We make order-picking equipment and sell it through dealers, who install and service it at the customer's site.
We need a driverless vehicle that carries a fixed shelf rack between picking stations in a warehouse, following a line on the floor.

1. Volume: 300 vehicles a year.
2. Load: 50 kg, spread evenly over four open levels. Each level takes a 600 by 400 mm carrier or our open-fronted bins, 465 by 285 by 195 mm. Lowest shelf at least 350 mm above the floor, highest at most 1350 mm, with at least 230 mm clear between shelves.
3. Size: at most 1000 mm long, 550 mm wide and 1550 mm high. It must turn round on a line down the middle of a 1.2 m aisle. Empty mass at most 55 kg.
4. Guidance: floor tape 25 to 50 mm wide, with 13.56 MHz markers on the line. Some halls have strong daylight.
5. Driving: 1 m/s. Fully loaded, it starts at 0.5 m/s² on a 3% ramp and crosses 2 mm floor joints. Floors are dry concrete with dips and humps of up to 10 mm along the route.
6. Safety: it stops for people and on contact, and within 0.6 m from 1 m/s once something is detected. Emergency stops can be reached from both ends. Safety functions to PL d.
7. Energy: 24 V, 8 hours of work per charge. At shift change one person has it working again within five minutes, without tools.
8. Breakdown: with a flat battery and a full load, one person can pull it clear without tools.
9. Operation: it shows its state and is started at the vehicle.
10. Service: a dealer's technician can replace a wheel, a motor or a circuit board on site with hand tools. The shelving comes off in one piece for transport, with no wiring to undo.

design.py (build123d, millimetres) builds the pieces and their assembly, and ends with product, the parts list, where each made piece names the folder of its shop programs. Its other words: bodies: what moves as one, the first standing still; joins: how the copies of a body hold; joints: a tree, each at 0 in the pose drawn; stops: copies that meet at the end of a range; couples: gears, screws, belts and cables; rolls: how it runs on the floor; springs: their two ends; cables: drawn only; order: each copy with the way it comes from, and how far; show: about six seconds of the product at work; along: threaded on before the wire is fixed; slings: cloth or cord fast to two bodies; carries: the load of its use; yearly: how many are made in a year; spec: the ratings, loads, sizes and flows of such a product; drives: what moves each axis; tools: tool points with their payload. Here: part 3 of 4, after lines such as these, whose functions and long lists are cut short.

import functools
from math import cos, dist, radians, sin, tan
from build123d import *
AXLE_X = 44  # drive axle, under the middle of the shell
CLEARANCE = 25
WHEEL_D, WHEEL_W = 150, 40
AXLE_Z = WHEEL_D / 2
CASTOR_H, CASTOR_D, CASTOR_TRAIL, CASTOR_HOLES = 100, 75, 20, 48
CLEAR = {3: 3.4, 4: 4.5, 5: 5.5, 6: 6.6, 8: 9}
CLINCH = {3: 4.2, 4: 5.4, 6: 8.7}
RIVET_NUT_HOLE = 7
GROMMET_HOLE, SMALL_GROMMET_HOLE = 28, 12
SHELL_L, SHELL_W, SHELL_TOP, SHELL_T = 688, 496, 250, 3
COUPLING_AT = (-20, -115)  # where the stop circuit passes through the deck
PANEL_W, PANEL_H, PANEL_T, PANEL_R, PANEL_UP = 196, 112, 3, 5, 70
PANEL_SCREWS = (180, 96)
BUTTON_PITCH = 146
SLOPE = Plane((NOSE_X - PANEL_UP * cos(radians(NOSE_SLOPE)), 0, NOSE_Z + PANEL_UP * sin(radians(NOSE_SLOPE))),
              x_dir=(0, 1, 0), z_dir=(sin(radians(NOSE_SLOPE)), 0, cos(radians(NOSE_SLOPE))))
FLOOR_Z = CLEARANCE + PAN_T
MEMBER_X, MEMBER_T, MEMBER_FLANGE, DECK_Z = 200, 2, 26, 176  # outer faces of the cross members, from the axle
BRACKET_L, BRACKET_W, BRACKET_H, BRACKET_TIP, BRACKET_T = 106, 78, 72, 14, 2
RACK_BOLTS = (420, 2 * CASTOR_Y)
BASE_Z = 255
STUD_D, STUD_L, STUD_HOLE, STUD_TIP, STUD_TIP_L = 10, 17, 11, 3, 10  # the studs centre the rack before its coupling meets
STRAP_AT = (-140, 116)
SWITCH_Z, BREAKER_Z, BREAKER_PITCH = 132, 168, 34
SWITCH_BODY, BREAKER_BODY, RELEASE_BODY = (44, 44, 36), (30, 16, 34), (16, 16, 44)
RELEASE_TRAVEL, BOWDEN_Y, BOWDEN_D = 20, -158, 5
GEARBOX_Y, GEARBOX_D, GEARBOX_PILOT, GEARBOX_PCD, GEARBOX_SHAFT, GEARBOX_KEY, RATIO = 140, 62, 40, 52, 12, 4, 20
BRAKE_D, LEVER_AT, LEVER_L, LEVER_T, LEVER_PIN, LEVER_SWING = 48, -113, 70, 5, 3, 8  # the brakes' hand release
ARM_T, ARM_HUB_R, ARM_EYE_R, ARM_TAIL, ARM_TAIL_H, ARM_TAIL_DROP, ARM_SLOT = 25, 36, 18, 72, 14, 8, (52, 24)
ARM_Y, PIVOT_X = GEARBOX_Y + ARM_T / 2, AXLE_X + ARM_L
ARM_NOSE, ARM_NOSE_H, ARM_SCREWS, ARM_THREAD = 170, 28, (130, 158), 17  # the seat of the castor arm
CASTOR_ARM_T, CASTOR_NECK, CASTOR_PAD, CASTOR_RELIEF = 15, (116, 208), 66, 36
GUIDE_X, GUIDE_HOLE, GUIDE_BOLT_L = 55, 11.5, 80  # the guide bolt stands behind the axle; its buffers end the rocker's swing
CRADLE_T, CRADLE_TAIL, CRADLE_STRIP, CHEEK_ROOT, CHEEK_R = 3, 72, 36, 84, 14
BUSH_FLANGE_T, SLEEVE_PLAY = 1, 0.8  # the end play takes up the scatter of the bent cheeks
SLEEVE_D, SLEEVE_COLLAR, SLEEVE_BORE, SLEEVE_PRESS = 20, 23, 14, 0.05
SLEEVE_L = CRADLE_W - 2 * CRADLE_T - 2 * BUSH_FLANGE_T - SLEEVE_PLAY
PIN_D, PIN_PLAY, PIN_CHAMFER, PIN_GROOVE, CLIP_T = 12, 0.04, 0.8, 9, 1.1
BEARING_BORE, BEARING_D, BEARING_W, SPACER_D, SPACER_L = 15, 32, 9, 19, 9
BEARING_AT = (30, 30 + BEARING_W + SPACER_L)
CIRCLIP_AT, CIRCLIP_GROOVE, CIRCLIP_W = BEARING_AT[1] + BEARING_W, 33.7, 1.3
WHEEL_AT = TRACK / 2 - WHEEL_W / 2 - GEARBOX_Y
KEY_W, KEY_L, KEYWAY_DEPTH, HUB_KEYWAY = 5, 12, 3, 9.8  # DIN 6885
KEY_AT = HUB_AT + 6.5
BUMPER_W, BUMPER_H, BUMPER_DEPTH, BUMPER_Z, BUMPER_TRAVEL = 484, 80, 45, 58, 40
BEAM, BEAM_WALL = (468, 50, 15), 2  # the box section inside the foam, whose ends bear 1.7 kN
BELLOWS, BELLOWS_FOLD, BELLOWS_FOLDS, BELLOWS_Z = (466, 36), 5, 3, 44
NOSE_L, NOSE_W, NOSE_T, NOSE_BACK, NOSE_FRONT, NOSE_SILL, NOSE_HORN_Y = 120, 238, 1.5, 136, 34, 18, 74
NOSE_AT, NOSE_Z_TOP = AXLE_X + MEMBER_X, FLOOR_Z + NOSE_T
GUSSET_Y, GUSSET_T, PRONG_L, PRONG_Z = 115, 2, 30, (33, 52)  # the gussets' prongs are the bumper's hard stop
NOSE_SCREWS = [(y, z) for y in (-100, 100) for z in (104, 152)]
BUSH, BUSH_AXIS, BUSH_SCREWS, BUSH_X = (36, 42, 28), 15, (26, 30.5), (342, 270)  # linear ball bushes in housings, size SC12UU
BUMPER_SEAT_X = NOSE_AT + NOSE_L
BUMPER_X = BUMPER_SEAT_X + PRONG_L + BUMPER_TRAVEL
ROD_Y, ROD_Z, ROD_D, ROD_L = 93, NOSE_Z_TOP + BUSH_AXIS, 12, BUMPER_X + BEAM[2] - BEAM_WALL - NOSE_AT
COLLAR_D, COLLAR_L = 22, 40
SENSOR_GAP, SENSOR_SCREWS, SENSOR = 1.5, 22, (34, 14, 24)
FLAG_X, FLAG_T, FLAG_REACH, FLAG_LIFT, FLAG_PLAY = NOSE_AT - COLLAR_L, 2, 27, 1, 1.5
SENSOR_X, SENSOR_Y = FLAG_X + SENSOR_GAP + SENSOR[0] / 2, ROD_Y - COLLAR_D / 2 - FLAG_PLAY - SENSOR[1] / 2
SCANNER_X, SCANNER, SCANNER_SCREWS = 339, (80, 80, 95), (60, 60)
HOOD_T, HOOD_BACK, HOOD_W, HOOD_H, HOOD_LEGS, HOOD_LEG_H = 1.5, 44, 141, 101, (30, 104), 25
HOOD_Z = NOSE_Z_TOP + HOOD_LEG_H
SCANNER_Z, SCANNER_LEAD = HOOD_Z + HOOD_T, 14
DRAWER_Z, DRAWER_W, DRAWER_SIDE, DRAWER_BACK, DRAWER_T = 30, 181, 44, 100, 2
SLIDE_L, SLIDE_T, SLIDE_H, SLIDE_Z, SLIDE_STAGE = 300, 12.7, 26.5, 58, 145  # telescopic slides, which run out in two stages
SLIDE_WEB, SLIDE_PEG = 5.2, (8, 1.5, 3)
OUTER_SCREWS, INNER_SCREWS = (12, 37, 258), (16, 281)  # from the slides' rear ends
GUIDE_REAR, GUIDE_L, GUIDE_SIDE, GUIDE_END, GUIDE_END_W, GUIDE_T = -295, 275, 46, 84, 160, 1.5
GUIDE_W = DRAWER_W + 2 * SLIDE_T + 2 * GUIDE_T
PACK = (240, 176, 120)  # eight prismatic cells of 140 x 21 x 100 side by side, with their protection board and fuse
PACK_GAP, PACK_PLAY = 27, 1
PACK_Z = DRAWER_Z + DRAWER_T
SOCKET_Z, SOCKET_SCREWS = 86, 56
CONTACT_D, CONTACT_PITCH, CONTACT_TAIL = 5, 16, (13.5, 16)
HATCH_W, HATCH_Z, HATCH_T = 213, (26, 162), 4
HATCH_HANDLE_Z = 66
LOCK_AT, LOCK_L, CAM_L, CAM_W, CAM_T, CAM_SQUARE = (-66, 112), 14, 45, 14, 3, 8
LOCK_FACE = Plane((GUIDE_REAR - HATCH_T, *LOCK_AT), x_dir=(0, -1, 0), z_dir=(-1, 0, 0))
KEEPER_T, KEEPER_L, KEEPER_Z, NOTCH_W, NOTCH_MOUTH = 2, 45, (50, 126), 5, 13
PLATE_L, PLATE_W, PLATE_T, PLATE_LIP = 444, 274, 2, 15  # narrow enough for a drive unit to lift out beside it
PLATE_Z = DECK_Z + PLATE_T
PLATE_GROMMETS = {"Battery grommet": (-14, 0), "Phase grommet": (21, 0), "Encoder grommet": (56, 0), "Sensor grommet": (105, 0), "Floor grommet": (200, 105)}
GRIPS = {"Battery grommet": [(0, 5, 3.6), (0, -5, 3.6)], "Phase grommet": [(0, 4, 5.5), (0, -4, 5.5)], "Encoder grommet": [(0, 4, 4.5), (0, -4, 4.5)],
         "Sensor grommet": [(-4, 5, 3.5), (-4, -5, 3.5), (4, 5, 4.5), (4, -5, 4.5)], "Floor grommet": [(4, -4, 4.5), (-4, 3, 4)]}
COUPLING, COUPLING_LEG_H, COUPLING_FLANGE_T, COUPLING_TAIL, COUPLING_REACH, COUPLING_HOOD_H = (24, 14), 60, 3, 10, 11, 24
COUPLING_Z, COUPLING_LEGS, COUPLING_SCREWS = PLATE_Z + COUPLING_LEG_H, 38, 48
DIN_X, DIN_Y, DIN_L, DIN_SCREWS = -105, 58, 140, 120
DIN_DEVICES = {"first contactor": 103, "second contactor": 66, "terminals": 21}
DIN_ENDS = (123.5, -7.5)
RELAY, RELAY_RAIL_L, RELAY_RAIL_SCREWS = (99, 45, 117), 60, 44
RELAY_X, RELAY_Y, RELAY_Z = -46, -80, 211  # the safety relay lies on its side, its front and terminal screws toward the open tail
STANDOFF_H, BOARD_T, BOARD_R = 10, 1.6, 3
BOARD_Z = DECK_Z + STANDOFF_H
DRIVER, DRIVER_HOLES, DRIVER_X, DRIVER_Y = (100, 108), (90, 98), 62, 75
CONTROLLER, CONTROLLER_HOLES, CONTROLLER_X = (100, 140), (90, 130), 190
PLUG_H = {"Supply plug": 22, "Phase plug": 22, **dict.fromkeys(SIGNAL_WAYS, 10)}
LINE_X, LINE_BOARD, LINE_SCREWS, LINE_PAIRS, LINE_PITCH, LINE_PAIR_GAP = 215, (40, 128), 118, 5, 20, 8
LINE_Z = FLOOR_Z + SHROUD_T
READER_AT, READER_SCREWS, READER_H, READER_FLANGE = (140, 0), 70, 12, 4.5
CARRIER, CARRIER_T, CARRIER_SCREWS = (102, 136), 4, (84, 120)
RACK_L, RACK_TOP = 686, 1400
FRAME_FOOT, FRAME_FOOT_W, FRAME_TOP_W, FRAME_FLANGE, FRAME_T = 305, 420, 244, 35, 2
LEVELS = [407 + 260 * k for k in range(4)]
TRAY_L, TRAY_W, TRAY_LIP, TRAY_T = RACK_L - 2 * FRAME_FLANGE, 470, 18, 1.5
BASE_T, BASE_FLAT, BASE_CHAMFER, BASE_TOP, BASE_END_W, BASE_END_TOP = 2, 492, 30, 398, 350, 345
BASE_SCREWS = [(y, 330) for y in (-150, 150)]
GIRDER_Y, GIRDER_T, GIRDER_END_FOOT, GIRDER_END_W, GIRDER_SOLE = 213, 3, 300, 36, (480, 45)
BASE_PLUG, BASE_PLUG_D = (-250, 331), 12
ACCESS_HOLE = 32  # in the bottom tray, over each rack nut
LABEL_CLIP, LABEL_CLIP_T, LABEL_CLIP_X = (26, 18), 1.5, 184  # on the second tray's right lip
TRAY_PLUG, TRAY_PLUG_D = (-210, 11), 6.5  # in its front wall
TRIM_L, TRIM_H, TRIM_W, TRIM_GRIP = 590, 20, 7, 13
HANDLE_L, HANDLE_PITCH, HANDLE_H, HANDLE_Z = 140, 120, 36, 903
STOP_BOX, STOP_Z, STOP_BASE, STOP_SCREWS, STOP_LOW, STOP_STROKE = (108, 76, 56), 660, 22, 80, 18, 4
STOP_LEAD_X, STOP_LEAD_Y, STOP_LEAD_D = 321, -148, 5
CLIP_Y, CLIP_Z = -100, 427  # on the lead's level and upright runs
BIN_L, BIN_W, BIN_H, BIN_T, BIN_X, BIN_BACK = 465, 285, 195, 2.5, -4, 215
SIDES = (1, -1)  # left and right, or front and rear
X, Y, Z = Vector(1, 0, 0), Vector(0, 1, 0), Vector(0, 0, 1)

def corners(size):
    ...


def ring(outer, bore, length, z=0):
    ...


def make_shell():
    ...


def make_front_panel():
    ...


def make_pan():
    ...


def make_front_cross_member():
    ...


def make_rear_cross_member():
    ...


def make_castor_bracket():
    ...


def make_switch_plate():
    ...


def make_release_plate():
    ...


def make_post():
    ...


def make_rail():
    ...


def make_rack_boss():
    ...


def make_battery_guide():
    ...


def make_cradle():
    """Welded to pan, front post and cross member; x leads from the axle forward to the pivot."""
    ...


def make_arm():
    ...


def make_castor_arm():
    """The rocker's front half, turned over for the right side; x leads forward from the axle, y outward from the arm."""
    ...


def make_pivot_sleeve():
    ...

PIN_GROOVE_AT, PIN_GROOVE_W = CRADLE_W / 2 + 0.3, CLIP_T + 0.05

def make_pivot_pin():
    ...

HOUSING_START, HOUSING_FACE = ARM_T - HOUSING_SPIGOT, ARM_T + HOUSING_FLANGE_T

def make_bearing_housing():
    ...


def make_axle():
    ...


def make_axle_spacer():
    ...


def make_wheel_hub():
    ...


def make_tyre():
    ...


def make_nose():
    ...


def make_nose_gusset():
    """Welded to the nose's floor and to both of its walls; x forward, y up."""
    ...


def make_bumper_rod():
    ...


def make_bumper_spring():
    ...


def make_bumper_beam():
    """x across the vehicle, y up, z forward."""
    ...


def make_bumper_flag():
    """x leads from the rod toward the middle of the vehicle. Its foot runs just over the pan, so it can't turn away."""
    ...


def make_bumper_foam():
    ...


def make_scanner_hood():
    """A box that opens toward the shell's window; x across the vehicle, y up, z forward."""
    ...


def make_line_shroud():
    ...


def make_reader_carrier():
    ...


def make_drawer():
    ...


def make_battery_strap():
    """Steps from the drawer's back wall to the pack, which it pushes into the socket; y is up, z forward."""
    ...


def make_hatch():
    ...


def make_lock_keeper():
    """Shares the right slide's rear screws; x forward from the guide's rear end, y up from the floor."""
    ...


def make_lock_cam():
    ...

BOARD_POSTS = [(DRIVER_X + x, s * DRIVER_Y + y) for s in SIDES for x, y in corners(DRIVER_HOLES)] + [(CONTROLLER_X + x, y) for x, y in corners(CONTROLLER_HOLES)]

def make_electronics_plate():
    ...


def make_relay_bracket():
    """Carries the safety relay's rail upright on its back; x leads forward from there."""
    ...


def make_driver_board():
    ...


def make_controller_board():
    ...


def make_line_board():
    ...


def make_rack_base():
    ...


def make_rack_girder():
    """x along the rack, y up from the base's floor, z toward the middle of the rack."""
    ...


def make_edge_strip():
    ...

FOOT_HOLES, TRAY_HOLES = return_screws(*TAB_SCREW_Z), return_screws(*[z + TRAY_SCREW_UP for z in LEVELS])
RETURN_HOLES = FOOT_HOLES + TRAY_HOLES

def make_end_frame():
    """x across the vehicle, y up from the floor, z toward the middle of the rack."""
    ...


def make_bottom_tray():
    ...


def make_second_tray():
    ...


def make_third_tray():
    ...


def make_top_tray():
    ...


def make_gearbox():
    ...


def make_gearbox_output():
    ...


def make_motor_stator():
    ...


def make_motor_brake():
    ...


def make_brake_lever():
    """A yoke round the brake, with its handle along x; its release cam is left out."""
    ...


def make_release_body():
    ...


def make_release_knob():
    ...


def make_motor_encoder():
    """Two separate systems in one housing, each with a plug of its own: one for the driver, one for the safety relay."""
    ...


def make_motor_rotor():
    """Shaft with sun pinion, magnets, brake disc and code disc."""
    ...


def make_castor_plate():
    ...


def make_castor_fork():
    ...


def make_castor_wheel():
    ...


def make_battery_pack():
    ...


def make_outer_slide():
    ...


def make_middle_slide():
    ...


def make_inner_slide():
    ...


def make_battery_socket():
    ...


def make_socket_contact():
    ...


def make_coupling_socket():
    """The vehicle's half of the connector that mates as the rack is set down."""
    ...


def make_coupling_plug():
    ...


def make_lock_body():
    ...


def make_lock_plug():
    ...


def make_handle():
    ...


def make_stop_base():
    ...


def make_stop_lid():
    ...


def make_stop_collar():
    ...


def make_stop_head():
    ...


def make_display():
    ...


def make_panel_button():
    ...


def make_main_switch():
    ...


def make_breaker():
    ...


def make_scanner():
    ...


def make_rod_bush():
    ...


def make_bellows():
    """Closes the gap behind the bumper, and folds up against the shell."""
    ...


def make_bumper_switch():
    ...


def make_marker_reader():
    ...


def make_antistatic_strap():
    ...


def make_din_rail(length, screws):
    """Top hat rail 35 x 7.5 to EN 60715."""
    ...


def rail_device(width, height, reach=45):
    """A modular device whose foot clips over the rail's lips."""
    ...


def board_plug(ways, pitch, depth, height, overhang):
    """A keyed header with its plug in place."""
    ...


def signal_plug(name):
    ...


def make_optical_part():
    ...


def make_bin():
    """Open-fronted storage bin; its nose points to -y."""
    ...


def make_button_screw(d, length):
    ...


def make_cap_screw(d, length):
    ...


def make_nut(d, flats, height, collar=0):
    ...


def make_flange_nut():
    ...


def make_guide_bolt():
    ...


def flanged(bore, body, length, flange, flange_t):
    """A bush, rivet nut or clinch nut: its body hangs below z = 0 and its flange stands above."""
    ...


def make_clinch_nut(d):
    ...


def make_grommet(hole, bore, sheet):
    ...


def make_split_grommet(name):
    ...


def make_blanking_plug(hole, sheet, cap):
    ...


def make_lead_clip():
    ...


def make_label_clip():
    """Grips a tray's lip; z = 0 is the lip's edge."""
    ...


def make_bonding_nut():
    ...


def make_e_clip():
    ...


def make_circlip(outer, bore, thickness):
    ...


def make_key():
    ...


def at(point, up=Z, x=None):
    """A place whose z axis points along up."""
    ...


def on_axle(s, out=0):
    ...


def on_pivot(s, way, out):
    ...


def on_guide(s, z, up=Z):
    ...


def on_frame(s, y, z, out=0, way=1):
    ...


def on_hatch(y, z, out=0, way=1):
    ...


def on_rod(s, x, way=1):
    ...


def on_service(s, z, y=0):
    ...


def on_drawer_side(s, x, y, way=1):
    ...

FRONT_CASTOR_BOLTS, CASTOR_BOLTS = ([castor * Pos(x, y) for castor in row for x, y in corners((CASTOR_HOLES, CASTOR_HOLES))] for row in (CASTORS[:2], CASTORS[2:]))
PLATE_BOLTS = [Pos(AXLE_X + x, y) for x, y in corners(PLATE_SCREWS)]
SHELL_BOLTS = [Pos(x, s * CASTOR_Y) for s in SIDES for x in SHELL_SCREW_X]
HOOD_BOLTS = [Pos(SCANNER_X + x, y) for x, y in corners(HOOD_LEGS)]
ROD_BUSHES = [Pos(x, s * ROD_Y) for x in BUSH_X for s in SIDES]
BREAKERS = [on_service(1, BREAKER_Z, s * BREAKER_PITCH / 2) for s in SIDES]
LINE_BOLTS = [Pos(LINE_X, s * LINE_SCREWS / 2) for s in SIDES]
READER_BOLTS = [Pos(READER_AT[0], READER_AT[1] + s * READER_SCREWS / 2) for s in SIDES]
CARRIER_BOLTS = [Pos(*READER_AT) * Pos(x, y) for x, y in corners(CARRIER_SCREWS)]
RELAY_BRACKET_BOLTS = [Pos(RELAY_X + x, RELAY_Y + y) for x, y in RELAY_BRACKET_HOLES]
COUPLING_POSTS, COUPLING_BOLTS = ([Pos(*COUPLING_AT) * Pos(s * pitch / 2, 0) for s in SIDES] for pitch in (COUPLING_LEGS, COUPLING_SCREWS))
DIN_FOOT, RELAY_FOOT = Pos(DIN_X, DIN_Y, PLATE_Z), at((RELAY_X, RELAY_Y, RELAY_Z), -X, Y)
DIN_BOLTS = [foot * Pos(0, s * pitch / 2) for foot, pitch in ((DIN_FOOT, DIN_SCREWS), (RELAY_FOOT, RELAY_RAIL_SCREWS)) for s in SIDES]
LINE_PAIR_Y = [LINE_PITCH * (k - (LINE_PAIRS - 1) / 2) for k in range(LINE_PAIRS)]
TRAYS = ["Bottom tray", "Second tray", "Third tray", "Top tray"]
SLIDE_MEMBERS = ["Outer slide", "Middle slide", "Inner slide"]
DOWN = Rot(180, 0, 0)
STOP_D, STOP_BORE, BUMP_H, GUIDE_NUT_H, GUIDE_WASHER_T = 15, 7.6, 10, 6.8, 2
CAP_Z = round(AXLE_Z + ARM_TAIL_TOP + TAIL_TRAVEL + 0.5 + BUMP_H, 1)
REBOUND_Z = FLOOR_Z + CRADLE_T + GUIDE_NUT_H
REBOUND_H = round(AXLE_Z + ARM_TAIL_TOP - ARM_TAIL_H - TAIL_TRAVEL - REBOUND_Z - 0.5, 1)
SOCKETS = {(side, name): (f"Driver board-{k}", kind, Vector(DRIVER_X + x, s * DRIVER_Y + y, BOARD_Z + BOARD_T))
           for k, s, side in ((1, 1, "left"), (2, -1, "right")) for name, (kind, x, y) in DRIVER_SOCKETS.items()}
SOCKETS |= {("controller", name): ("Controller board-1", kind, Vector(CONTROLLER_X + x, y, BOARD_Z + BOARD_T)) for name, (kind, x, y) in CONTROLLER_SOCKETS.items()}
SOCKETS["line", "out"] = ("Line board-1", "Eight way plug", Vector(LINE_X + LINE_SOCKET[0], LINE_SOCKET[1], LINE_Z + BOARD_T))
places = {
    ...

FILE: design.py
    "Arm": [at((AXLE_X, s * ARM_Y + ARM_T / 2, AXLE_Z), -Y, X) for s in SIDES],
    "Castor arm": [at((AXLE_X, s * ARM_Y, CASTOR_H + CASTOR_ARM_T * (s < 0)), s * Z, X) for s in SIDES],
    "Arm screw": [Pos(AXLE_X + x, s * ARM_Y, CASTOR_H + CASTOR_ARM_T) for s in SIDES for x in ARM_SCREWS],
    "Front castor screw": [bolt * Pos(0, 0, CASTOR_H - 2) * DOWN for bolt in FRONT_CASTOR_BOLTS],
    "Pivot sleeve": [on_pivot(s, s, 0) for s in SIDES],
    "Pivot bush": [on_pivot(s, way, SLEEVE_L / 2) for s in SIDES for way in SIDES],
    "Pivot pin": [on_pivot(s, s, 0) for s in SIDES],
    "Pivot clip": [on_pivot(s, way, PIN_GROOVE_AT + 0.025) * Rot(0, 0, -90 * way) for s in SIDES for way in SIDES],
    "Guide bolt": [on_guide(s, FLOOR_Z, -Z) for s in SIDES],
    "Guide nut": [on_guide(s, FLOOR_Z + CRADLE_T) for s in SIDES],
    "Rebound stop": [on_guide(s, REBOUND_Z) for s in SIDES],
    "Bump stop": [on_guide(s, CAP_Z - BUMP_H) for s in SIDES],
    "Guide washer": [on_guide(s, CAP_Z) for s in SIDES],
    "Guide locknut": [on_guide(s, CAP_Z + GUIDE_WASHER_T) for s in SIDES],
    **{name: [on_axle(s) for s in SIDES] for name in ("Gearbox", "Gearbox output", "Motor stator", "Motor rotor", "Motor brake", "Motor encoder", "Bearing housing", "Axle")},
    "Brake lever": [at((AXLE_X, s * (GEARBOX_Y + LEVER_AT), AXLE_Z), s * Y, X) for s in SIDES],
    "Gearbox screw": [on_axle(s, HOUSING_FACE) * Rot(0, 0, 45 + 90 * k) * Pos(GEARBOX_PCD / 2, 0) for s in SIDES for k in range(4)],
    "Bearing outer ring": [on_axle(s, out) for s in SIDES for out in BEARING_AT],
    "Bearing inner ring": [on_axle(s, out) for s in SIDES for out in BEARING_AT],
    "Axle spacer": [on_axle(s, out + BEARING_W) for s in SIDES for out in BEARING_AT],
    "Circlip": [on_axle(s, CIRCLIP_AT) for s in SIDES],
    "Key": [on_axle(s) * at((BEARING_BORE / 2 - KEYWAY_DEPTH, 0, KEY_AT), X, Z) for s in SIDES],
    "Wheel hub": [on_axle(s, WHEEL_AT) for s in SIDES],
    "Tyre": [on_axle(s, WHEEL_AT) for s in SIDES],
    "Wheel washer": [on_axle(s, WHEEL_AT + WHEEL_W) for s in SIDES],
    "Wheel screw": [on_axle(s, WHEEL_AT + WHEEL_W + 2) for s in SIDES],

    "Nose": [Pos(NOSE_AT, 0, FLOOR_Z)],
    "Nose gusset": [at((NOSE_AT + NOSE_T, s * (GUSSET_Y + GUSSET_T / 2) + GUSSET_T / 2, NOSE_Z_TOP), -Y, X) for s in SIDES],
    "Nose screw": [at((NOSE_AT + NOSE_T, y, z), X) for y, z in NOSE_SCREWS],
    "Nose nut": [at((NOSE_AT - MEMBER_T, y, z), -X) for y, z in NOSE_SCREWS],
    "Rod bush": [bush * Pos(0, 0, NOSE_Z_TOP) for bush in ROD_BUSHES],
    "Bush screw": [bush * Pos(x, y, FLOOR_Z) * DOWN for bush in ROD_BUSHES for x, y in corners(BUSH_SCREWS)],
    "Bumper rod": [on_rod(s, NOSE_AT + ROD_L) for s in SIDES],
    "Bumper spring": [on_rod(s, BUMPER_SEAT_X) for s in SIDES],
    "Collar": [on_rod(s, NOSE_AT, -1) for s in SIDES],
    "Bumper flag": [at((FLAG_X - FLAG_T * (s < 0), s * ROD_Y, ROD_Z), -s * X, -s * Y) for s in SIDES],
    "Collar screw": [on_rod(s, FLAG_X - FLAG_T, -1) for s in SIDES],
    "Bumper beam": [at((BUMPER_X, 0, BUMPER_Z), X, Y)],
    "Bumper foam": [at((BUMPER_X, 0, BUMPER_Z), X, Y)],
    "Bellows": [at((BUMPER_X, 0, BELLOWS_Z), -X, Y)],
    "Rod screw": [on_rod(s, BUMPER_X + BEAM[2]) for s in SIDES],
    "Bumper switch": [Pos(SENSOR_X, s * SENSOR_Y, FLOOR_Z) for s in SIDES],
    "Switch screw": [Pos(SENSOR_X + k * SENSOR_SCREWS / 2, s * SENSOR_Y, CLEARANCE) * DOWN for s in SIDES for k in SIDES],
    "Scanner hood": [at((SCANNER_X - HOOD_BACK, 0, HOOD_Z), X, Y)],
    "Hood grommet": [at((SCANNER_X - HOOD_BACK, 0, SCANNER_Z + SCANNER_LEAD), X)],
    "Hood spacer": [bolt * Pos(0, 0, NOSE_Z_TOP) for bolt in HOOD_BOLTS],
    "Hood screw": [bolt * Pos(0, 0, SCANNER_Z) for bolt in HOOD_BOLTS] + [bolt * Pos(0, 0, FLOOR_Z) * DOWN for bolt in HOOD_BOLTS],
    "Scanner": [Pos(SCANNER_X, 0, SCANNER_Z)],
    "Scanner screw": [Pos(SCANNER_X + x, y, HOOD_Z) * DOWN for x, y in corners(SCANNER_SCREWS)],

    "Line shroud": [Pos(LINE_X, 0, FLOOR_Z)],
    "Line board": [Pos(LINE_X, 0, LINE_Z)],
    "Line emitter": [Pos(LINE_X, y + LINE_PAIR_GAP / 2, LINE_Z) * DOWN for y in LINE_PAIR_Y],
    "Line detector": [Pos(LINE_X, y - LINE_PAIR_GAP / 2, LINE_Z) * DOWN for y in LINE_PAIR_Y],
    "Line screw": [bolt * Pos(0, 0, LINE_Z + BOARD_T) for bolt in LINE_BOLTS],
    "Line nut": [bolt * Pos(0, 0, CLEARANCE) * DOWN for bolt in LINE_BOLTS],
    "Reader carrier": [Pos(*READER_AT, CLEARANCE - CARRIER_T)],
    "Carrier screw": [bolt * Pos(0, 0, CLEARANCE - CARRIER_T) * DOWN for bolt in CARRIER_BOLTS],
    "Carrier nut": [bolt * Pos(0, 0, FLOOR_Z) for bolt in CARRIER_BOLTS],
    "Marker reader": [Pos(*READER_AT, CLEARANCE)],
    "Reader screw": [bolt * Pos(0, 0, CLEARANCE - CARRIER_T) * DOWN for bolt in READER_BOLTS],
    "Reader nut": [bolt * Pos(0, 0, CLEARANCE + READER_FLANGE) for bolt in READER_BOLTS],
    "Antistatic strap": [Pos(*STRAP_AT, CLEARANCE)],
    "Antistatic screw": [Pos(*STRAP_AT, CLEARANCE - 2) * DOWN],
    "Antistatic nut": [Pos(*STRAP_AT, FLOOR_Z)],

    "Electronics plate": [Pos(AXLE_X, 0, DECK_Z)],
    "Plate screw": [bolt * Pos(0, 0, PLATE_Z) for bolt in PLATE_BOLTS],
    "Plate nut": [bolt * Pos(0, 0, DECK_Z - MEMBER_T) * DOWN for bolt in PLATE_BOLTS],
    **{name: [Pos(*spot, DECK_Z)] for name, spot in PLATE_GROMMETS.items()},
    "Coupling spacer": [post * Pos(0, 0, PLATE_Z) for post in COUPLING_POSTS],
    "Coupling socket": [Pos(*COUPLING_AT, COUPLING_Z)],
    "Spacer screw": [post * Pos(0, 0, COUPLING_Z + COUPLING_FLANGE_T) for post in COUPLING_POSTS] + [post * Pos(0, 0, DECK_Z) * DOWN for post in COUPLING_POSTS],
    "Standoff": [Pos(*post, DECK_Z) for post in BOARD_POSTS],
    "Board screw": [Pos(*post, BOARD_Z + BOARD_T) for post in BOARD_POSTS],
    "Driver board": [Pos(DRIVER_X, s * DRIVER_Y, BOARD_Z) for s in SIDES],
    "Controller board": [Pos(CONTROLLER_X, 0, BOARD_Z)],
    **{name: [Pos(foot) for _, kind, foot in SOCKETS.values() if kind == name] for name in PLUG_H},
    "DIN rail": [DIN_FOOT],
    "Relay bracket": [Pos(RELAY_X, RELAY_Y, PLATE_Z)],
    "Bracket screw": [bolt * Pos(0, 0, PLATE_Z + PLATE_T) for bolt in RELAY_BRACKET_BOLTS],
    "Bracket nut": [bolt * Pos(0, 0, DECK_Z) * DOWN for bolt in RELAY_BRACKET_BOLTS],
    "Relay rail": [RELAY_FOOT],
    "DIN screw": [bolt * Pos(0, 0, 1) for bolt in DIN_BOLTS],
    "DIN nut": [bolt * Pos(0, 0, -PLATE_T) * DOWN for bolt in DIN_BOLTS],
    "Contactor": [Pos(DIN_X, DIN_DEVICES[name], PLATE_Z) for name in ("first contactor", "second contactor")],
    "Terminal block": [Pos(DIN_X, DIN_DEVICES["terminals"], PLATE_Z)],
    "Safety relay": [RELAY_FOOT],
    "End bracket": [Pos(DIN_X, y, PLATE_Z) for y in DIN_ENDS] + [RELAY_FOOT * Pos(0, s * (RELAY[1] + 5) / 2) for s in SIDES],
    "Main switch": [on_service(1, SWITCH_Z)],
    "Switch nut": [on_service(1, SWITCH_Z)],
    "Drive breaker": BREAKERS[:1],
    "Logic breaker": BREAKERS[1:],
    "Breaker nut": BREAKERS,
    "Release body": [on_service(-1, SWITCH_Z)],
    "Release knob": [on_service(-1, SWITCH_Z)],
    "Release grommet": [at((AXLE_X - MEMBER_X + MEMBER_T, BOWDEN_Y, SWITCH_Z), -X)],
    "Battery socket": [at((GUIDE_REAR + GUIDE_L, 0, SOCKET_Z), X, Y)],

    "Socket contact": [at((GUIDE_REAR + GUIDE_L, s * CONTACT_PITCH / 2, SOCKET_Z), X, Y) for s in SIDES],
    "Socket screw": [at((GUIDE_REAR + GUIDE_L - GUIDE_T, s * SOCKET_SCREWS / 2, SOCKET_Z), -X) for s in SIDES],

    "Drawer": [Pos(GUIDE_REAR, 0, DRAWER_Z)],
    **{name: [at((GUIDE_REAR, s * (GUIDE_W / 2 - GUIDE_T), SLIDE_Z), -s * Z, X) for s in SIDES] for name in SLIDE_MEMBERS},
    "Slide screw": [on_drawer_side(s, x, GUIDE_W / 2) for s, row in ((1, OUTER_SCREWS), (-1, OUTER_SCREWS[2:])) for x in row],
    "Drawer screw": [on_drawer_side(s, x, DRAWER_W / 2 - DRAWER_T, -1) for s in SIDES for x in INNER_SCREWS],
    "Lock keeper": [at((GUIDE_REAR, -GUIDE_W / 2, 0), -Y, X)],
    "Keeper screw": [on_drawer_side(-1, x, GUIDE_W / 2 + KEEPER_T) for x in OUTER_SCREWS[:2]],
    "Battery pack": [Pos(GUIDE_REAR + PACK_GAP + PACK[0] / 2, 0, PACK_Z)],
    "Battery strap": [at((GUIDE_REAR + DRAWER_T, 0, HATCH_HANDLE_Z), X, Y)],
    "Hatch": [on_hatch(0, HATCH_HANDLE_Z, -HATCH_T)],
    "Lock body": [Location(LOCK_FACE)],
    "Lock plug": [Location(LOCK_FACE)],
    "Lock cam": [LOCK_FACE * Pos(0, 0, -LOCK_L) * DOWN],
    "Cam washer": [LOCK_FACE * Pos(0, 0, -LOCK_L - CAM_T) * DOWN],
    "Cam screw": [LOCK_FACE * Pos(0, 0, -LOCK_L - CAM_T - 1) * DOWN],

    "Shell": [Pos()],
    "Shell washer": [bolt * Pos(0, 0, SHELL_TOP) for bolt in SHELL_BOLTS],
    "Shell screw": [bolt * Pos(0, 0, SHELL_TOP + 1) for bolt in SHELL_BOLTS],
    "Front panel": [Location(SLOPE)],
    "Panel screw": [SLOPE * Pos(x, y, PANEL_T) for x, y in corners(PANEL_SCREWS)],
    "Panel nut": [SLOPE * Pos(x, y, -SHELL_T) * DOWN for x, y in corners(PANEL_SCREWS)],
    "Display": [Location(SLOPE)],
    "Start button": [SLOPE * Pos(BUTTON_PITCH / 2, 0, PANEL_T)],
    "Status lamp": [SLOPE * Pos(-BUTTON_PITCH / 2, 0, PANEL_T)],
    "Button nut": [SLOPE * Pos(s * BUTTON_PITCH / 2, 0) * Rot(180, 0, 30) for s in SIDES]
    + [LOCK_FACE * Pos(0, 0, -HATCH_T - DRAWER_T) * DOWN, on_service(-1, SWITCH_Z) * Pos(0, 0, -BRACKET_T) * DOWN],

    "Rack base": [Pos(0, 0, BASE_Z)],
    "Rack girder": [at((0, s * GIRDER_Y, BASE_Z + BASE_T), -s * Y, s * X) for s in SIDES],
    "Rack nut": [Pos(x, y, BASE_Z + BASE_T + GIRDER_T) for x, y in corners(RACK_BOLTS)],
    "Access plug": [Pos(x, y, LEVELS[0] + TRAY_T) for x, y in corners(RACK_BOLTS)],
    "Coupling plug": [Pos(*COUPLING_AT, BASE_Z + BASE_T)],
    "Coupling screw": [bolt * Pos(0, 0, BASE_Z + BASE_T + COUPLING_FLANGE_T) for bolt in COUPLING_BOLTS],
    "Coupling nut": [bolt * Pos(0, 0, BASE_Z) * DOWN for bolt in COUPLING_BOLTS],
    "Blanking plug": [at((BASE_PLUG[0], -TRAY_W / 2, BASE_PLUG[1]), -Y)],
    "Edge strip": [Pos(0, s * (TRAY_W - BASE_T) / 2, BASE_TOP - TRIM_GRIP) for s in SIDES],
    "End frame": [at((s * RACK_L / 2, 0, 0), -s * X, -s * Y) for s in SIDES],
    **{name: [Pos(0, 0, z)] for name, z in zip(TRAYS, LEVELS)},
    "Label clip": [Pos(LABEL_CLIP_X, (TRAY_T - TRAY_W) / 2, LEVELS[1] + TRAY_LIP)],
    "Tray plug": [at((TRAY_L / 2, TRAY_PLUG[0], LEVELS[1] + TRAY_PLUG[1]), X)],
    "Foot screw": [on_frame(s, y, z, -FRAME_FLANGE - BASE_T - GIRDER_T, -1) for s in SIDES for y, z in FOOT_HOLES],
    "Frame screw": [on_frame(s, y, z, -FRAME_FLANGE - TRAY_T, -1) for s in SIDES for y, z in TRAY_HOLES],
    "Frame nut": [on_frame(s, y, z, FRAME_T - FRAME_FLANGE) for s in SIDES for y, z in RETURN_HOLES],
    "Base screw": [on_frame(s, y, z) for s in SIDES for y, z in BASE_SCREWS],
    "Base nut": [on_frame(s, y, z, -FRAME_T - BASE_T, -1) for s in SIDES for y, z in BASE_SCREWS],
    "Lead clip": [clip for s in SIDES for clip in (on_frame(s, CLIP_Y, STOP_Z - STOP_LOW, -FRAME_T, -1), on_frame(s, STOP_LEAD_Y, CLIP_Z, -FRAME_T, -1) * Rot(0, 0, 90))],
    # The rear frame carries a handle and a stop like the front one
    "Handle": [on_frame(s, 0, HANDLE_Z) for s in SIDES] + [on_hatch(0, HATCH_HANDLE_Z)],
    "Handle screw": [on_frame(s, k * HANDLE_PITCH / 2, HANDLE_Z, 8) for s in SIDES for k in SIDES],
    "Hatch screw": [on_hatch(k * HANDLE_PITCH / 2, HATCH_HANDLE_Z, 8) for k in SIDES],
    "Handle nut": [on_frame(s, k * HANDLE_PITCH / 2, HANDLE_Z, -FRAME_T, -1) for s in SIDES for k in SIDES]
    + [on_hatch(k * HANDLE_PITCH / 2, HATCH_HANDLE_Z, -HATCH_T - 2 * DRAWER_T, -1) for k in SIDES],
    "Stop base": [on_frame(s, 0, STOP_Z) for s in SIDES],
    "Stop lid": [on_frame(s, 0, STOP_Z) for s in SIDES],
    "Stop collar": [on_frame(s, 0, STOP_Z, STOP_BOX[2]) for s in SIDES],
    "Stop head": [on_frame(s, 0, STOP_Z, STOP_BOX[2]) for s in SIDES],
    "Stop screw": [on_frame(s, k * STOP_SCREWS / 2, STOP_Z - STOP_LOW, -FRAME_T, -1) for s in SIDES for k in SIDES],
    "Bin": [Pos(BIN_X, BIN_BACK, z + TRAY_T) for z in LEVELS[2:]],
}


def copies(name, shape):
    return [place * shape for place in places[name]]


if __name__ == "__main__":
    m6_screw, m4_screw, m3_screw = make_button_screw(6, 10), make_button_screw(4, 8), make_button_screw(3, 8)
    m6_nut, m4_nut = make_clinch_nut(6), make_clinch_nut(4)
    assembly = Compound(children=[
        *copies("Pan", make_pan()),  # Pan
        *copies("Front cross member", make_front_cross_member()),  # Front cross member
        *copies("Rear cross member", make_rear_cross_member()),  # Rear cross member
        *copies("Castor bracket", make_castor_bracket()),  # Castor bracket
        *copies("Post", make_post()),  # Post
        *copies("Rail", make_rail()),  # Rail
        *copies("Rack boss", make_rack_boss()),  # Rack boss
        *copies("Battery guide", make_battery_guide()),  # Battery guide
        *copies("Switch plate", make_switch_plate()),  # Switch plate
        *copies("Release plate", make_release_plate()),  # Release plate
        *copies("Rivet nut", flanged(5, RIVET_NUT_HOLE, 12, 10, 1)),  # Rivet nut
        *copies("Castor plate", make_castor_plate()),  # Castor plate
        *copies("Castor fork", make_castor_fork()),  # Castor fork
        *copies("Castor wheel", make_castor_wheel()),  # Castor wheel
        *copies("Castor screw", m6_screw),  # Castor screw
        *copies("Castor nut", m6_nut),  # Castor nut
        *copies("Cradle", make_cradle()),  # Cradle
        *copies("Arm", make_arm()),  # Arm
        *copies("Castor arm", make_castor_arm()),  # Castor arm
        *copies("Arm screw", make_cap_screw(8, 30)),  # Arm screw
        *copies("Front castor screw", make_button_screw(6, 16)),  # Front castor screw
        *copies("Pivot sleeve", make_pivot_sleeve()),  # Pivot sleeve
        *copies("Pivot bush", flanged(PIN_D + 0.04, SLEEVE_BORE, 11, 20, BUSH_FLANGE_T)),  # Pivot bush
        *copies("Pivot pin", make_pivot_pin()),  # Pivot pin
        *copies("Pivot clip", make_e_clip()),  # Pivot clip
        *copies("Guide bolt", make_guide_bolt()),  # Guide bolt
        *copies("Guide nut", make_nut(8, 13, GUIDE_NUT_H)),  # Guide nut
        *copies("Rebound stop", ring(STOP_D, STOP_BORE, REBOUND_H)),  # Rebound stop
        *copies("Bump stop", ring(STOP_D, STOP_BORE, BUMP_H)),  # Bump stop
        *copies("Guide washer", ring(24, 8.4, GUIDE_WASHER_T)),  # Guide washer
        *copies("Guide locknut", make_nut(8, 13, GUIDE_NUT_H, 2.4)),  # Guide locknut
        *copies("Gearbox", make_gearbox()),  # Gearbox
        *copies("Gearbox output", make_gearbox_output()),  # Gearbox output
        *copies("Motor stator", make_motor_stator()),  # Motor stator
        *copies("Motor rotor", make_motor_rotor()),  # Motor rotor
        *copies("Motor brake", make_motor_brake()),  # Motor brake
        *copies("Brake lever", make_brake_lever()),  # Brake lever
        *copies("Motor encoder", make_motor_encoder()),  # Motor encoder
        *copies("Bearing housing", make_bearing_housing()),  # Bearing housing
        *copies("Axle", make_axle()),  # Axle
        *copies("Gearbox screw", make_cap_screw(5, 40)),  # Gearbox screw
        *copies("Bearing outer ring", ring(BEARING_D, 20.6, BEARING_W)),  # Bearing outer ring
        *copies("Bearing inner ring", ring(20.4, BEARING_BORE, BEARING_W)),  # Bearing inner ring
        *copies("Axle spacer", make_axle_spacer()),  # Axle spacer
        *copies("Circlip", make_circlip(CIRCLIP_GROOVE, 28, CIRCLIP_W - 0.1)),  # Circlip
        *copies("Key", make_key()),  # Key
        *copies("Wheel hub", make_wheel_hub()),  # Wheel hub
        *copies("Tyre", make_tyre()),  # Tyre
        *copies("Wheel washer", ring(24, 6.6, 2)),  # Wheel washer
        *copies("Wheel screw", make_button_screw(6, 12)),  # Wheel screw
        *copies("Nose", make_nose()),  # Nose
        *copies("Nose gusset", make_nose_gusset()),  # Nose gusset
        *copies("Nose screw", m6_screw),  # Nose screw
        *copies("Nose nut", m6_nut),  # Nose nut
        *copies("Rod bush", make_rod_bush()),  # Rod bush
        *copies("Bush screw", make_button_screw(5, 10)),  # Bush screw
        *copies("Bumper rod", make_bumper_rod()),  # Bumper rod
        *copies("Bumper spring", make_bumper_spring()),  # Bumper spring
        *copies("Collar", ring(COLLAR_D, CLEAR[6], COLLAR_L)),  # Collar
        *copies("Bumper flag", make_bumper_flag()),  # Bumper flag
        *copies("Collar screw", make_cap_screw(6, 50)),  # Collar screw
        *copies("Bumper beam", make_bumper_beam()),  # Bumper beam
        *copies("Bumper foam", make_bumper_foam()),  # Bumper foam
        *copies("Bellows", make_bellows()),  # Bellows
        *copies("Rod screw", make_button_screw(6, 12)),  # Rod screw
        *copies("Bumper switch", make_bumper_switch()),  # Bumper switch
        *copies("Switch screw", m3_screw),  # Switch screw
        *copies("Scanner hood", make_scanner_hood()),  # Scanner hood
        *copies("Hood grommet", make_grommet(SMALL_GROMMET_HOLE, 7, HOOD_T)),  # Hood grommet
        *copies("Hood spacer", make_nut(4, 7, HOOD_LEG_H)),  # Hood spacer
        *copies("Hood screw", m4_screw),  # Hood screw
        *copies("Scanner", make_scanner()),  # Scanner
        *copies("Scanner screw", m4_screw),  # Scanner screw
        *copies("Line shroud", make_line_shroud()),  # Line shroud
        *copies("Line board", make_line_board()),  # Line board
        *copies("Line emitter", make_optical_part()),  # Line emitter
        *copies("Line detector", make_optical_part()),  # Line detector
        *copies("Line screw", m3_screw),  # Line screw
        *copies("Line nut", make_clinch_nut(3)),  # Line nut
        *copies("Reader carrier", make_reader_carrier()),  # Reader carrier
        *copies("Carrier screw", make_button_screw(4, 10)),  # Carrier screw
        *copies("Carrier nut", m4_nut),  # Carrier nut
        *copies("Marker reader", make_marker_reader()),  # Marker reader
        *copies("Reader screw", make_button_screw(4, 16)),  # Reader screw
        *copies("Reader nut", make_nut(4, 7, 3.2, 1.8)),  # Reader nut
        *copies("Antistatic strap", make_antistatic_strap()),  # Antistatic strap
        *copies("Antistatic screw", m6_screw),  # Antistatic screw
        *copies("Antistatic nut", m6_nut),  # Antistatic nut
        *copies("Electronics plate", make_electronics_plate()),  # Electronics plate
        *copies("Plate screw", m4_screw),  # Plate screw
        *copies("Plate nut", m4_nut),  # Plate nut
        *copies("Battery grommet", make_split_grommet("Battery grommet")),  # Battery grommet
        *copies("Phase grommet", make_split_grommet("Phase grommet")),  # Phase grommet
        *copies("Encoder grommet", make_split_grommet("Encoder grommet")),  # Encoder grommet
        *copies("Sensor grommet", make_split_grommet("Sensor grommet")),  # Sensor grommet
        *copies("Floor grommet", make_split_grommet("Floor grommet")),  # Floor grommet
        *copies("Coupling spacer", make_nut(4, 7, COUPLING_LEG_H)),  # Coupling spacer
        *copies("Coupling socket", make_coupling_socket()),  # Coupling socket
        *copies("Spacer screw", m4_screw),  # Spacer screw
        *copies("Standoff", ring(CLINCH[3], 3, STANDOFF_H)),  # Standoff
        *copies("Board screw", m3_screw),  # Board screw
        *copies("Driver board", make_driver_board()),  # Driver board
        *copies("Controller board", make_controller_board()),  # Controller board
        *copies("Supply plug", board_plug(2, 5.08, 8.6, PLUG_H["Supply plug"], 3.5)),  # Supply plug
        *copies("Phase plug", board_plug(3, 5.08, 8.6, PLUG_H["Phase plug"], 3.5)),  # Phase plug
        *copies("Two way plug", signal_plug("Two way plug")),  # Two way plug
        *copies("Three way plug", signal_plug("Three way plug")),  # Three way plug
        *copies("Four way plug", signal_plug("Four way plug")),  # Four way plug
        *copies("Five way plug", signal_plug("Five way plug")),  # Five way plug
        *copies("Eight way plug", signal_plug("Eight way plug")),  # Eight way plug
        *copies("Nine way plug", signal_plug("Nine way plug")),  # Nine way plug
        *copies("DIN rail", make_din_rail(DIN_L, DIN_SCREWS)),  # DIN rail
        *copies("Relay bracket", make_relay_bracket()),  # Relay bracket
        *copies("Bracket screw", m4_screw),  # Bracket screw
        *copies("Bracket nut", m4_nut),  # Bracket nut
        *copies("Relay rail", make_din_rail(RELAY_RAIL_L, RELAY_RAIL_SCREWS)),  # Relay rail
        *copies("DIN screw", m4_screw),  # DIN screw
        *copies("DIN nut", m4_nut),  # DIN nut
        *copies("Contactor", rail_device(36, 62)),  # Contactor
        *copies("Terminal block", rail_device(52, 62)),  # Terminal block
        *copies("Safety relay", rail_device(RELAY[1], RELAY[2], RELAY[0] / 2)),  # Safety relay
        *copies("End bracket", rail_device(5, 36, 25)),  # End bracket
        *copies("Main switch", make_main_switch()),  # Main switch
        *copies("Switch nut", make_nut(22, 27, 5)),  # Switch nut
        *copies("Drive breaker", make_breaker()),  # Drive breaker
        *copies("Logic breaker", make_breaker()),  # Logic breaker
        *copies("Breaker nut", make_nut(10, 14, 2.5)),  # Breaker nut
        *copies("Release body", make_release_body()),  # Release body
        *copies("Release knob", make_release_knob()),  # Release knob
        *copies("Release grommet", make_grommet(SMALL_GROMMET_HOLE, 7, MEMBER_T)),  # Release grommet
        *copies("Battery socket", make_battery_socket()),  # Battery socket
        *copies("Socket contact", make_socket_contact()),  # Socket contact
        *copies("Socket screw", make_button_screw(4, 10)),  # Socket screw
        *copies("Drawer", make_drawer()),  # Drawer
        *copies("Outer slide", make_outer_slide()),  # Outer slide
        *copies("Middle slide", make_middle_slide()),  # Middle slide
        *copies("Inner slide", make_inner_slide()),  # Inner slide
        *copies("Slide screw", make_button_screw(4, 6)),  # Slide screw
        *copies("Drawer screw", make_button_screw(4, 6)),  # Drawer screw
        *copies("Lock keeper", make_lock_keeper()),  # Lock keeper
        *copies("Keeper screw", m4_screw),  # Keeper screw
        *copies("Battery pack", make_battery_pack()),  # Battery pack
        *copies("Battery strap", make_battery_strap()),  # Battery strap
        *copies("Hatch", make_hatch()),  # Hatch
        *copies("Lock body", make_lock_body()),  # Lock body
        *copies("Lock plug", make_lock_plug()),  # Lock plug
        *copies("Lock cam", make_lock_cam()),  # Lock cam
        *copies("Cam washer", ring(12, 4.3, 1)),  # Cam washer
        *copies("Cam screw", m4_screw),  # Cam screw
        *copies("Shell", make_shell()),  # Shell
        *copies("Shell washer", ring(15, 5.3, 1)),  # Shell washer
        *copies("Shell screw", make_button_screw(5, 12)),  # Shell screw
        *copies("Front panel", make_front_panel()),  # Front panel
        *copies("Panel screw", make_button_screw(4, 12)),  # Panel screw
        *copies("Panel nut", make_bonding_nut()),  # Panel nut
        *copies("Display", make_display()),  # Display
        *copies("Start button", make_panel_button()),  # Start button
        *copies("Status lamp", make_panel_button()),  # Status lamp
        *copies("Button nut", make_nut(16, 19, 3)),  # Button nut
        *copies("Rack base", make_rack_base()),  # Rack base
        *copies("Rack girder", make_rack_girder()),  # Rack girder
        *copies("Rack nut", make_flange_nut()),  # Rack nut
        *copies("Access plug", make_blanking_plug(ACCESS_HOLE, TRAY_T, 1)),  # Access plug
        *copies("Coupling plug", make_coupling_plug()),  # Coupling plug
        *copies("Coupling screw", m4_screw),  # Coupling screw
        *copies("Coupling nut", m4_nut),  # Coupling nut
        *copies("Blanking plug", make_blanking_plug(BASE_PLUG_D, BASE_T, 1.5)),  # Blanking plug
        *copies("Edge strip", make_edge_strip()),  # Edge strip
        *copies("End frame", make_end_frame()),  # End frame
        *copies("Bottom tray", make_bottom_tray()),  # Bottom tray
        *copies("Second tray", make_second_tray()),  # Second tray
        *copies("Third tray", make_third_tray()),  # Third tray
        *copies("Top tray", make_top_tray()),  # Top tray
        *copies("Label clip", make_label_clip()),  # Label clip
        *copies("Tray plug", make_blanking_plug(TRAY_PLUG_D, TRAY_T, 1.5)),  # Tray plug
        *copies("Foot screw", make_button_screw(6, 12)),  # Foot screw
        *copies("Frame screw", m6_screw),  # Frame screw
        *copies("Frame nut", m6_nut),  # Frame nut
        *copies("Base screw", m6_screw),  # Base screw
        *copies("Base nut", m6_nut),  # Base nut
        *copies("Lead clip", make_lead_clip()),  # Lead clip
        *copies("Handle", make_handle()),  # Handle
        *copies("Handle screw", make_cap_screw(6, 16)),  # Handle screw
        *copies("Hatch screw", make_cap_screw(6, 20)),  # Hatch screw
        *copies("Handle nut", m6_nut),  # Handle nut
        *copies("Stop base", make_stop_base()),  # Stop base
        *copies("Stop lid", make_stop_lid()),  # Stop lid
        *copies("Stop collar", make_stop_collar()),  # Stop collar
        *copies("Stop head", make_stop_head()),  # Stop head
        *copies("Stop screw", make_button_screw(4, 12)),  # Stop screw
        *copies("Bin", make_bin()),  # Bin
    ])


# ======== The product

def every(*names):
    return [f"{name}-{k + 1}" for name in names for k in range(len(places[name]))]


def share(name, part, parts=2):
    """The copies that fall to one of several like units, counted from 1."""
    count = len(places[name]) // parts
    return every(name)[(part - 1) * count:part * count]


def joined(names, hosts, how):
    """Joins the copies to their hosts, the same number to each."""
    return [[name, hosts[k * len(hosts) // len(names)], how] for k, name in enumerate(names)]


def put(names, way=Z, travel=30):
    return {"put": names, "from": list(way), "travel": travel}


def group(name, first, *steps):
    return {"group": name, "steps": [{"put": [first]}, *steps]}


def made(material, finish, *names):
    return {name: {"folder": name.lower().replace(" ", "_"), "material": material, "finish": finish} for name in names}


def standard(size, *names, **more):
    return {name: {"bought": size, **more} for name in names}


def unit(title, material, finish, grams, **more):
    return {"bought": title, "material": material, "finish": finish, "grams": grams, **more}


def thread(d, pitch, start, end, male=False):
    return {"male": male, "d": d, "pitch": pitch, "from": list(start), "to": list(end)}


GREY, DARK, TEAL, BLACK = "#d2d5d8 paint", "dark grey paint", "#169c96 plastic", "black plastic"
GEARMOTOR = "planetary gearbox 20:1 with brushless motor 24 V 100 W 3000 rpm, spring brake 0.3 N m with hand release, 500 line encoder and separate sin/cos safety encoder PL d"
SOCKET = "floating blind-mate battery socket, 2 poles, 50 A"
CASTOR, LOCK = "swivel castor 75 mm, polyurethane, 50 kg", "quarter-turn cam lock M16 with wing"
STOP = "emergency stop station, latching, two normally closed contacts 24 V 3 A"
SLIDE = "telescopic ball slide 300 x 26.5 x 12.7, three members, full extension with end stops, 35 kg a pair"
RELEASE = "latching pull knob M16 with Bowden cable and one normally closed contact 24 V 1 A"
GEARBOX_HOLES = [Vector(GEARBOX_PCD / 2, 0).rotate(Axis.Z, 45 + 90 * k) for k in range(4)]

pieces = {
    **made("mild steel S235", DARK, "Pan", "Front cross member", "Rear cross member", "Castor bracket", "Battery guide", "Post", "Rail", "Rack boss",
           "Switch plate", "Release plate", "Cradle"),
    **made("mild steel S235", "zinc steel", "Lock keeper", "Bumper flag"),
    **made("mild steel S235", "black paint", "Nose", "Nose gusset"),
    **made("aluminium 5052-H32", "black paint", "Scanner hood"),
    **made("aluminium 6061-T6", "aluminium", "Arm", "Castor arm", "Bearing housing", "Wheel hub"),
    **made("free-cutting steel 11SMnPb30", "blackened steel", "Pivot sleeve", "Axle spacer"),
    **made("steel C45", "blackened steel", "Axle"),
    **made("stainless steel 303", "stainless steel", "Pivot pin"),
    **made("hardened shaft steel", "steel", "Bumper rod"),
    **made("stainless steel 304", "stainless steel", "Lock cam"),
    **made("TPU", "#8a4a24 plastic", "Tyre"),
    **made("spring steel", "blackened steel", "Bumper spring"),
    **made("aluminium 6063-T6", "aluminium", "Bumper beam"),
    **made("foam", "#f4dc0c plastic", "Bumper foam"),
    **made("PA12", BLACK, "Line shroud"),
    **made("aluminium 5052-H32", "aluminium", "Electronics plate", "Relay bracket", "Drawer", "Battery strap", "Rack girder"),
    **made("FR4", "green plastic", "Driver board", "Controller board", "Line board"),
    **made("ABS", TEAL, "Shell", "Hatch", "Reader carrier"),
    **made("PC", "#1c1f26 plastic", "Front panel"),
    **made("aluminium 5052-H32", GREY, "Rack base", "End frame", *TRAYS),
    **made("rubber EPDM", "black rubber", "Edge strip"),

    # The screws of the wheels, gearboxes, rockers, castors, bumper, lock cam and rack, and the guide nuts, are set with medium threadlocker.
    **standard("ISO7380 M6x10", "Castor screw", "Nose screw", "Antistatic screw", "Frame screw", "Base screw", finish="stainless steel"),
    **standard("ISO7380 M6x12", "Wheel screw", "Rod screw", "Foot screw"),
    **standard("ISO7380 M6x16", "Front castor screw"),
    **standard("ISO7380 M5x10", "Bush screw"),
    **standard("ISO7380 M5x12", "Shell screw"),
    **standard("ISO7380 M4x6", "Slide screw", "Drawer screw"),
    **standard("ISO7380 M4x8", "Hood screw", "Plate screw", "DIN screw", "Spacer screw", "Coupling screw", "Cam screw", "Keeper screw", "Scanner screw", "Bracket screw"),
    **standard("ISO7380 M4x10", "Carrier screw", "Socket screw"),
    **standard("ISO7380 M4x16", "Reader screw"),
    **standard("ISO7380 M4x12", "Panel screw", "Stop screw", finish="blackened steel"),
    **standard("ISO7380 M3x8", "Board screw", "Switch screw", "Line screw"),
    **standard("ISO4762 M5x40", "Gearbox screw"),
    **standard("ISO4762 M6x16", "Handle screw", finish="blackened steel"),
    **standard("ISO4762 M6x20", "Hatch screw", finish="blackened steel"),
    **standard("ISO4762 M6x50", "Collar screw"),
    **standard("ISO4762 M8x30", "Arm screw"),
    **standard(f"ISO4017 M8x{GUIDE_BOLT_L}", "Guide bolt"),
    **standard("ISO4032 M8", "Guide nut"),
    **standard("ISO7040 M8", "Guide locknut"),
    **standard("ISO10511 M4", "Reader nut"),
    **standard("CLINCH M6", "Castor nut", "Nose nut", "Antistatic nut", "Frame nut", "Base nut", "Handle nut"),
    **standard("CLINCH M4", "Carrier nut", "Plate nut", "Bracket nut", "DIN nut", "Coupling nut"),
    **standard("CLINCH M3", "Line nut"),
    **standard("STANDOFF M3x10", "Standoff"),
    **standard("DIN6799 9", "Pivot clip"),
    **standard("BEARING 6002", "Bearing outer ring", "Bearing inner ring"),

    "Guide washer": unit("large washer DIN 9021 M8", "steel", "zinc steel", 6),
    "Rack nut": unit("serrated flange nut DIN 6923 M10", "steel", "zinc steel", 11, threads=[thread(STUD_D, 1.5, (0, 0, 0), (0, 0, 10))]),
    "Wheel washer": unit("shaft end washer 6.6 x 24 x 2", "steel", "zinc steel", 6),
    "Shell washer": unit("large washer 5.3 x 15 x 1", "steel", "zinc steel", 1),
    "Cam washer": unit("large washer DIN 9021 M4", "steel", "zinc steel", 1),
    "Rivet nut": unit("blind rivet nut M5, flat head", "steel", "zinc steel", 2, threads=[thread(5, 0.8, (0, 0, 1), (0, 0, -12))]),
    "Panel nut": unit("bonding nut M4 on a 20 mm disc", "steel", "zinc steel", 3, threads=[thread(4, 0.7, (0, 0, 0), (0, 0, 4.4))]),
    "Button nut": unit("panel nut M16 x 1", "brass", "chrome", 3, threads=[thread(16, 1, (0, 0, 0), (0, 0, 3))]),
    "Switch nut": unit("panel nut M22 x 1.5", "PA6", BLACK, 2, threads=[thread(22, 1.5, (0, 0, 0), (0, 0, 5))]),
    "Circlip": unit("internal circlip DIN 472 32 x 1.2", "spring steel", "blackened steel", 2, flexible=True),
    "Breaker nut": unit("panel nut M10 x 1", "brass", "chrome", 2, threads=[thread(10, 1, (0, 0, 0), (0, 0, 2.5))]),
    "Key": unit("parallel key DIN 6885 A 5 x 5 x 12", "steel", "steel", 2),
    "Collar": unit("spacer sleeve 22 x 6.6 x 40", "aluminium", "aluminium", 37),
    "Rod bush": unit("linear ball bush 12 in aluminium housing SC12UU, sealed", "aluminium", "aluminium", 102,
                     threads=[thread(5, 0.8, (x, y, 0), (x, y, 12)) for x, y in corners(BUSH_SCREWS)]),
    "Pivot bush": unit("flanged polymer bush 12 x 14 x 12", "acetal (POM)", "#d8cf9a plastic", 1),
    "Rebound stop": unit("hollow rubber buffer 15 x 14, push fit on M8", "rubber NR", "black rubber", 2),
    "Bump stop": unit("hollow rubber buffer 15 x 10, push fit on M8", "rubber NR", "black rubber", 2),
    **{name: unit(f"split grommet for a 28 mm hole, gripping {len(leads)} leads", "rubber EPDM", "black rubber", 4) for name, leads in GRIPS.items()},
    "Lead clip": unit("self-adhesive stand-off clip for a 5 mm cable", "PA6", BLACK, 1),
    "Release grommet": unit("grommet 7 for a 12 mm hole", "rubber EPDM", "black rubber", 1),
    "Hood grommet": unit("grommet 7 for a 12 mm hole", "rubber EPDM", "black rubber", 1),
    "Hood spacer": unit("hexagon spacer M4 x 25, threaded through", "steel", "zinc steel", 6, threads=[thread(4, 0.7, (0, 0, 0), (0, 0, HOOD_LEG_H))]),
    "Coupling spacer": unit("hexagon spacer M4 x 60, threaded through", "aluminium", "aluminium", 5, threads=[thread(4, 0.7, (0, 0, 0), (0, 0, COUPLING_LEG_H))]),
    "Access plug": unit("flat blanking plug for a 32 mm hole", "rubber EPDM", "#d2d5d8 rubber", 3),
    "Blanking plug": unit("blanking plug for a 12 mm hole", "rubber EPDM", "black rubber", 1),
    "Tray plug": unit("blanking plug for a 6.5 mm hole", "rubber EPDM", "black rubber", 0.4),
    "Label clip": unit("push-on label clip 26 mm for a 1.5 mm shelf lip", "PP", BLACK, 1),
    "Bellows": unit("sewn bellows of coated fabric 466 x 36, 46 long, folds to 6", "fabric", "black fabric", 40),
    "Antistatic strap": unit("antistatic floor strap, conductive rubber", "rubber NR", "black rubber", 5),

    "Gearbox": unit(GEARMOTOR, "steel", "steel", 680, threads=[thread(5, 0.8, hole, hole - 12 * Z) for hole in GEARBOX_HOLES]),
    "Gearbox output": unit(GEARMOTOR, "steel", "steel", 160),
    "Motor stator": unit(GEARMOTOR, "steel", "black paint", 400),
    "Motor rotor": unit(GEARMOTOR, "steel", "steel", 170),
    "Motor brake": unit(GEARMOTOR, "steel", "zinc steel", 160),
    "Brake lever": unit(GEARMOTOR, "steel", "zinc steel", 25),
    "Motor encoder": unit(GEARMOTOR, "PA6", BLACK, 45),
    "Castor plate": unit(CASTOR, "steel", "zinc steel", 100),
    "Castor fork": unit(CASTOR, "steel", "zinc steel", 130),
    "Castor wheel": unit(CASTOR, "PA6", "grey plastic", 90),
    "Battery pack": unit("lithium iron phosphate battery pack 25.6 V 30 Ah with protection board, thermistor, 30 A fuse and keyed blind-mate plug", "ABS", "dark grey plastic", 6600),
    "Outer slide": unit(SLIDE, "steel", "zinc steel", 100, threads=[thread(4, 0.7, (x, 0, 0), (x, SLIDE_WEB, 0)) for x in OUTER_SCREWS]),
    "Middle slide": unit(SLIDE, "steel", "zinc steel", 70),
    "Inner slide": unit(SLIDE, "steel", "zinc steel", 55, threads=[thread(4, 0.7, (x, SLIDE_T, 0), (x, SLIDE_T - SLIDE_WEB, 0)) for x in INNER_SCREWS]),
    "Socket contact": unit(SOCKET, "copper", "silver", 6),
    "Battery socket": unit(SOCKET, "PC", "red plastic", 28, threads=[thread(4, 0.7, (s * SOCKET_SCREWS / 2, 0, 0), (s * SOCKET_SCREWS / 2, 0, 8)) for s in SIDES]),
    "Coupling socket": unit("floating blind-mate socket, 8 poles, 3 A", "PA6", BLACK, 14),
    "Coupling plug": unit("blind-mate plug, 8 poles, 3 A, with hood and cable clamp", "PA6", BLACK, 16),
    "Lock body": unit(LOCK, "zinc", "chrome", 16, threads=[thread(16, 1, (0, 0, 0), (0, 0, 0.1 - LOCK_L), True)]),
    "Lock plug": unit(LOCK, "zinc", "black paint", 22, threads=[thread(4, 0.7, (0, 0, 0.2 - LOCK_L - CAM_T), (0, 0, 10.2 - LOCK_L - CAM_T))]),
    "Handle": unit("bow handle, 120 mm centres", "PA6-GF30", BLACK, 50),
    "Stop base": unit(STOP, "PC", BLACK, 90, threads=[thread(4, 0.7, (s * STOP_SCREWS / 2, -STOP_LOW, 0), (s * STOP_SCREWS / 2, -STOP_LOW, 12)) for s in SIDES]),
    "Stop lid": unit(STOP, "PC", "#eeeeea plastic", 60),
    "Stop collar": unit(STOP, "PC", "#ece08a plastic", 8),
    "Stop head": unit(STOP, "PC", "#b81c34 plastic", 15),
    "Display": unit("touch display 4.3 inch, 24 V 3 W, CAN, with keyed plug and adhesive gasket", "PC", "#15603c plastic", 140),
    "Start button": unit("push button 16 mm, lit, 24 V 2 A, with keyed plug", "PA6", BLACK, 10, threads=[thread(16, 1, (0, 0, 0), (0, 0, -16), True)]),
    "Status lamp": unit("indicator lamp 16 mm, 24 V 20 mA, with keyed plug", "PC", BLACK, 8, threads=[thread(16, 1, (0, 0, 0), (0, 0, -16), True)]),
    "Main switch": unit("battery main switch 24 V 50 A", "PA6", "red plastic", 90, threads=[thread(22, 1.5, (0, 0, -BRACKET_T), (0, 0, 11 - BRACKET_T), True)]),
    **{name: unit(f"thermal circuit breaker 32 V DC {amps} A, push to reset", "PA6", BLACK, 16, threads=[thread(10, 1, (0, 0, -BRACKET_T), (0, 0, 10 - BRACKET_T), True)])
       for name, amps in (("Drive breaker", 20), ("Logic breaker", 3))},
    "Release body": unit(RELEASE, "PA6", BLACK, 45, threads=[thread(16, 1, (0, 0, 0), (0, 0, -BRACKET_T - RELEASE_BODY[2]), True)]),
    "Release knob": unit(RELEASE, "PA6", "yellow plastic", 25),
    "Scanner": unit("safety laser scanner 24 V 6 W, 5 m, two safe outputs and switched fields", "PC", "#1a1c34 plastic", 800,
                    threads=[thread(4, 0.7, (x, y, 0), (x, y, 8)) for x, y in corners(SCANNER_SCREWS)]),
    "Bumper switch": unit("inductive safety sensor 24 V, 3 mm, two safe outputs", "PA6", "yellow plastic", 20,
                          threads=[thread(3, 0.5, (s * SENSOR_SCREWS / 2, 0, 0), (s * SENSOR_SCREWS / 2, 0, 8)) for s in SIDES]),
    "Marker reader": unit("RFID floor marker reader 13.56 MHz, 5 V 0.5 W", "ABS", "blue plastic", 45),
    "Line emitter": unit("infrared emitter 5 mm, 940 nm, 20 mA", "acrylic", "#9fb4d8 plastic", 0.3),
    "Line detector": unit("phototransistor 5 mm with daylight filter", "acrylic", BLACK, 0.3),
    "DIN rail": unit("top hat rail 35 x 7.5", "steel", "zinc steel", 50),
    "Relay rail": unit("top hat rail 35 x 7.5, short length", "steel", "zinc steel", 21),
    "Contactor": unit("contactor 25 A DC, coil 24 V 2 W, with mirror contact", "PA6", "light grey plastic", 190),
    "Terminal block": unit("four-pole distribution block 32 A", "PA6", "blue plastic", 110),
    "Safety relay": unit("configurable safety relay 24 V 4 W, PL d: twelve inputs, two watched sin/cos encoder inputs, six safe outputs 0.5 A, keyed plug-in terminals", "PA6", "yellow plastic", 300),
    "End bracket": unit("snap-on end bracket for a 35 mm rail", "PA6", "light grey plastic", 5),
    "Supply plug": unit("keyed pluggable terminal, 2 poles, 5.08 mm, 16 A", "PA6", "green plastic", 5),
    "Phase plug": unit("keyed pluggable terminal, 3 poles, 5.08 mm, 16 A", "PA6", "green plastic", 7),
    "Two way plug": unit("keyed header and plug XH, 2 poles, 3 A", "PA6", "white plastic", 0.5),
    "Three way plug": unit("keyed header and plug XH, 3 poles, 3 A", "PA6", "white plastic", 0.7),
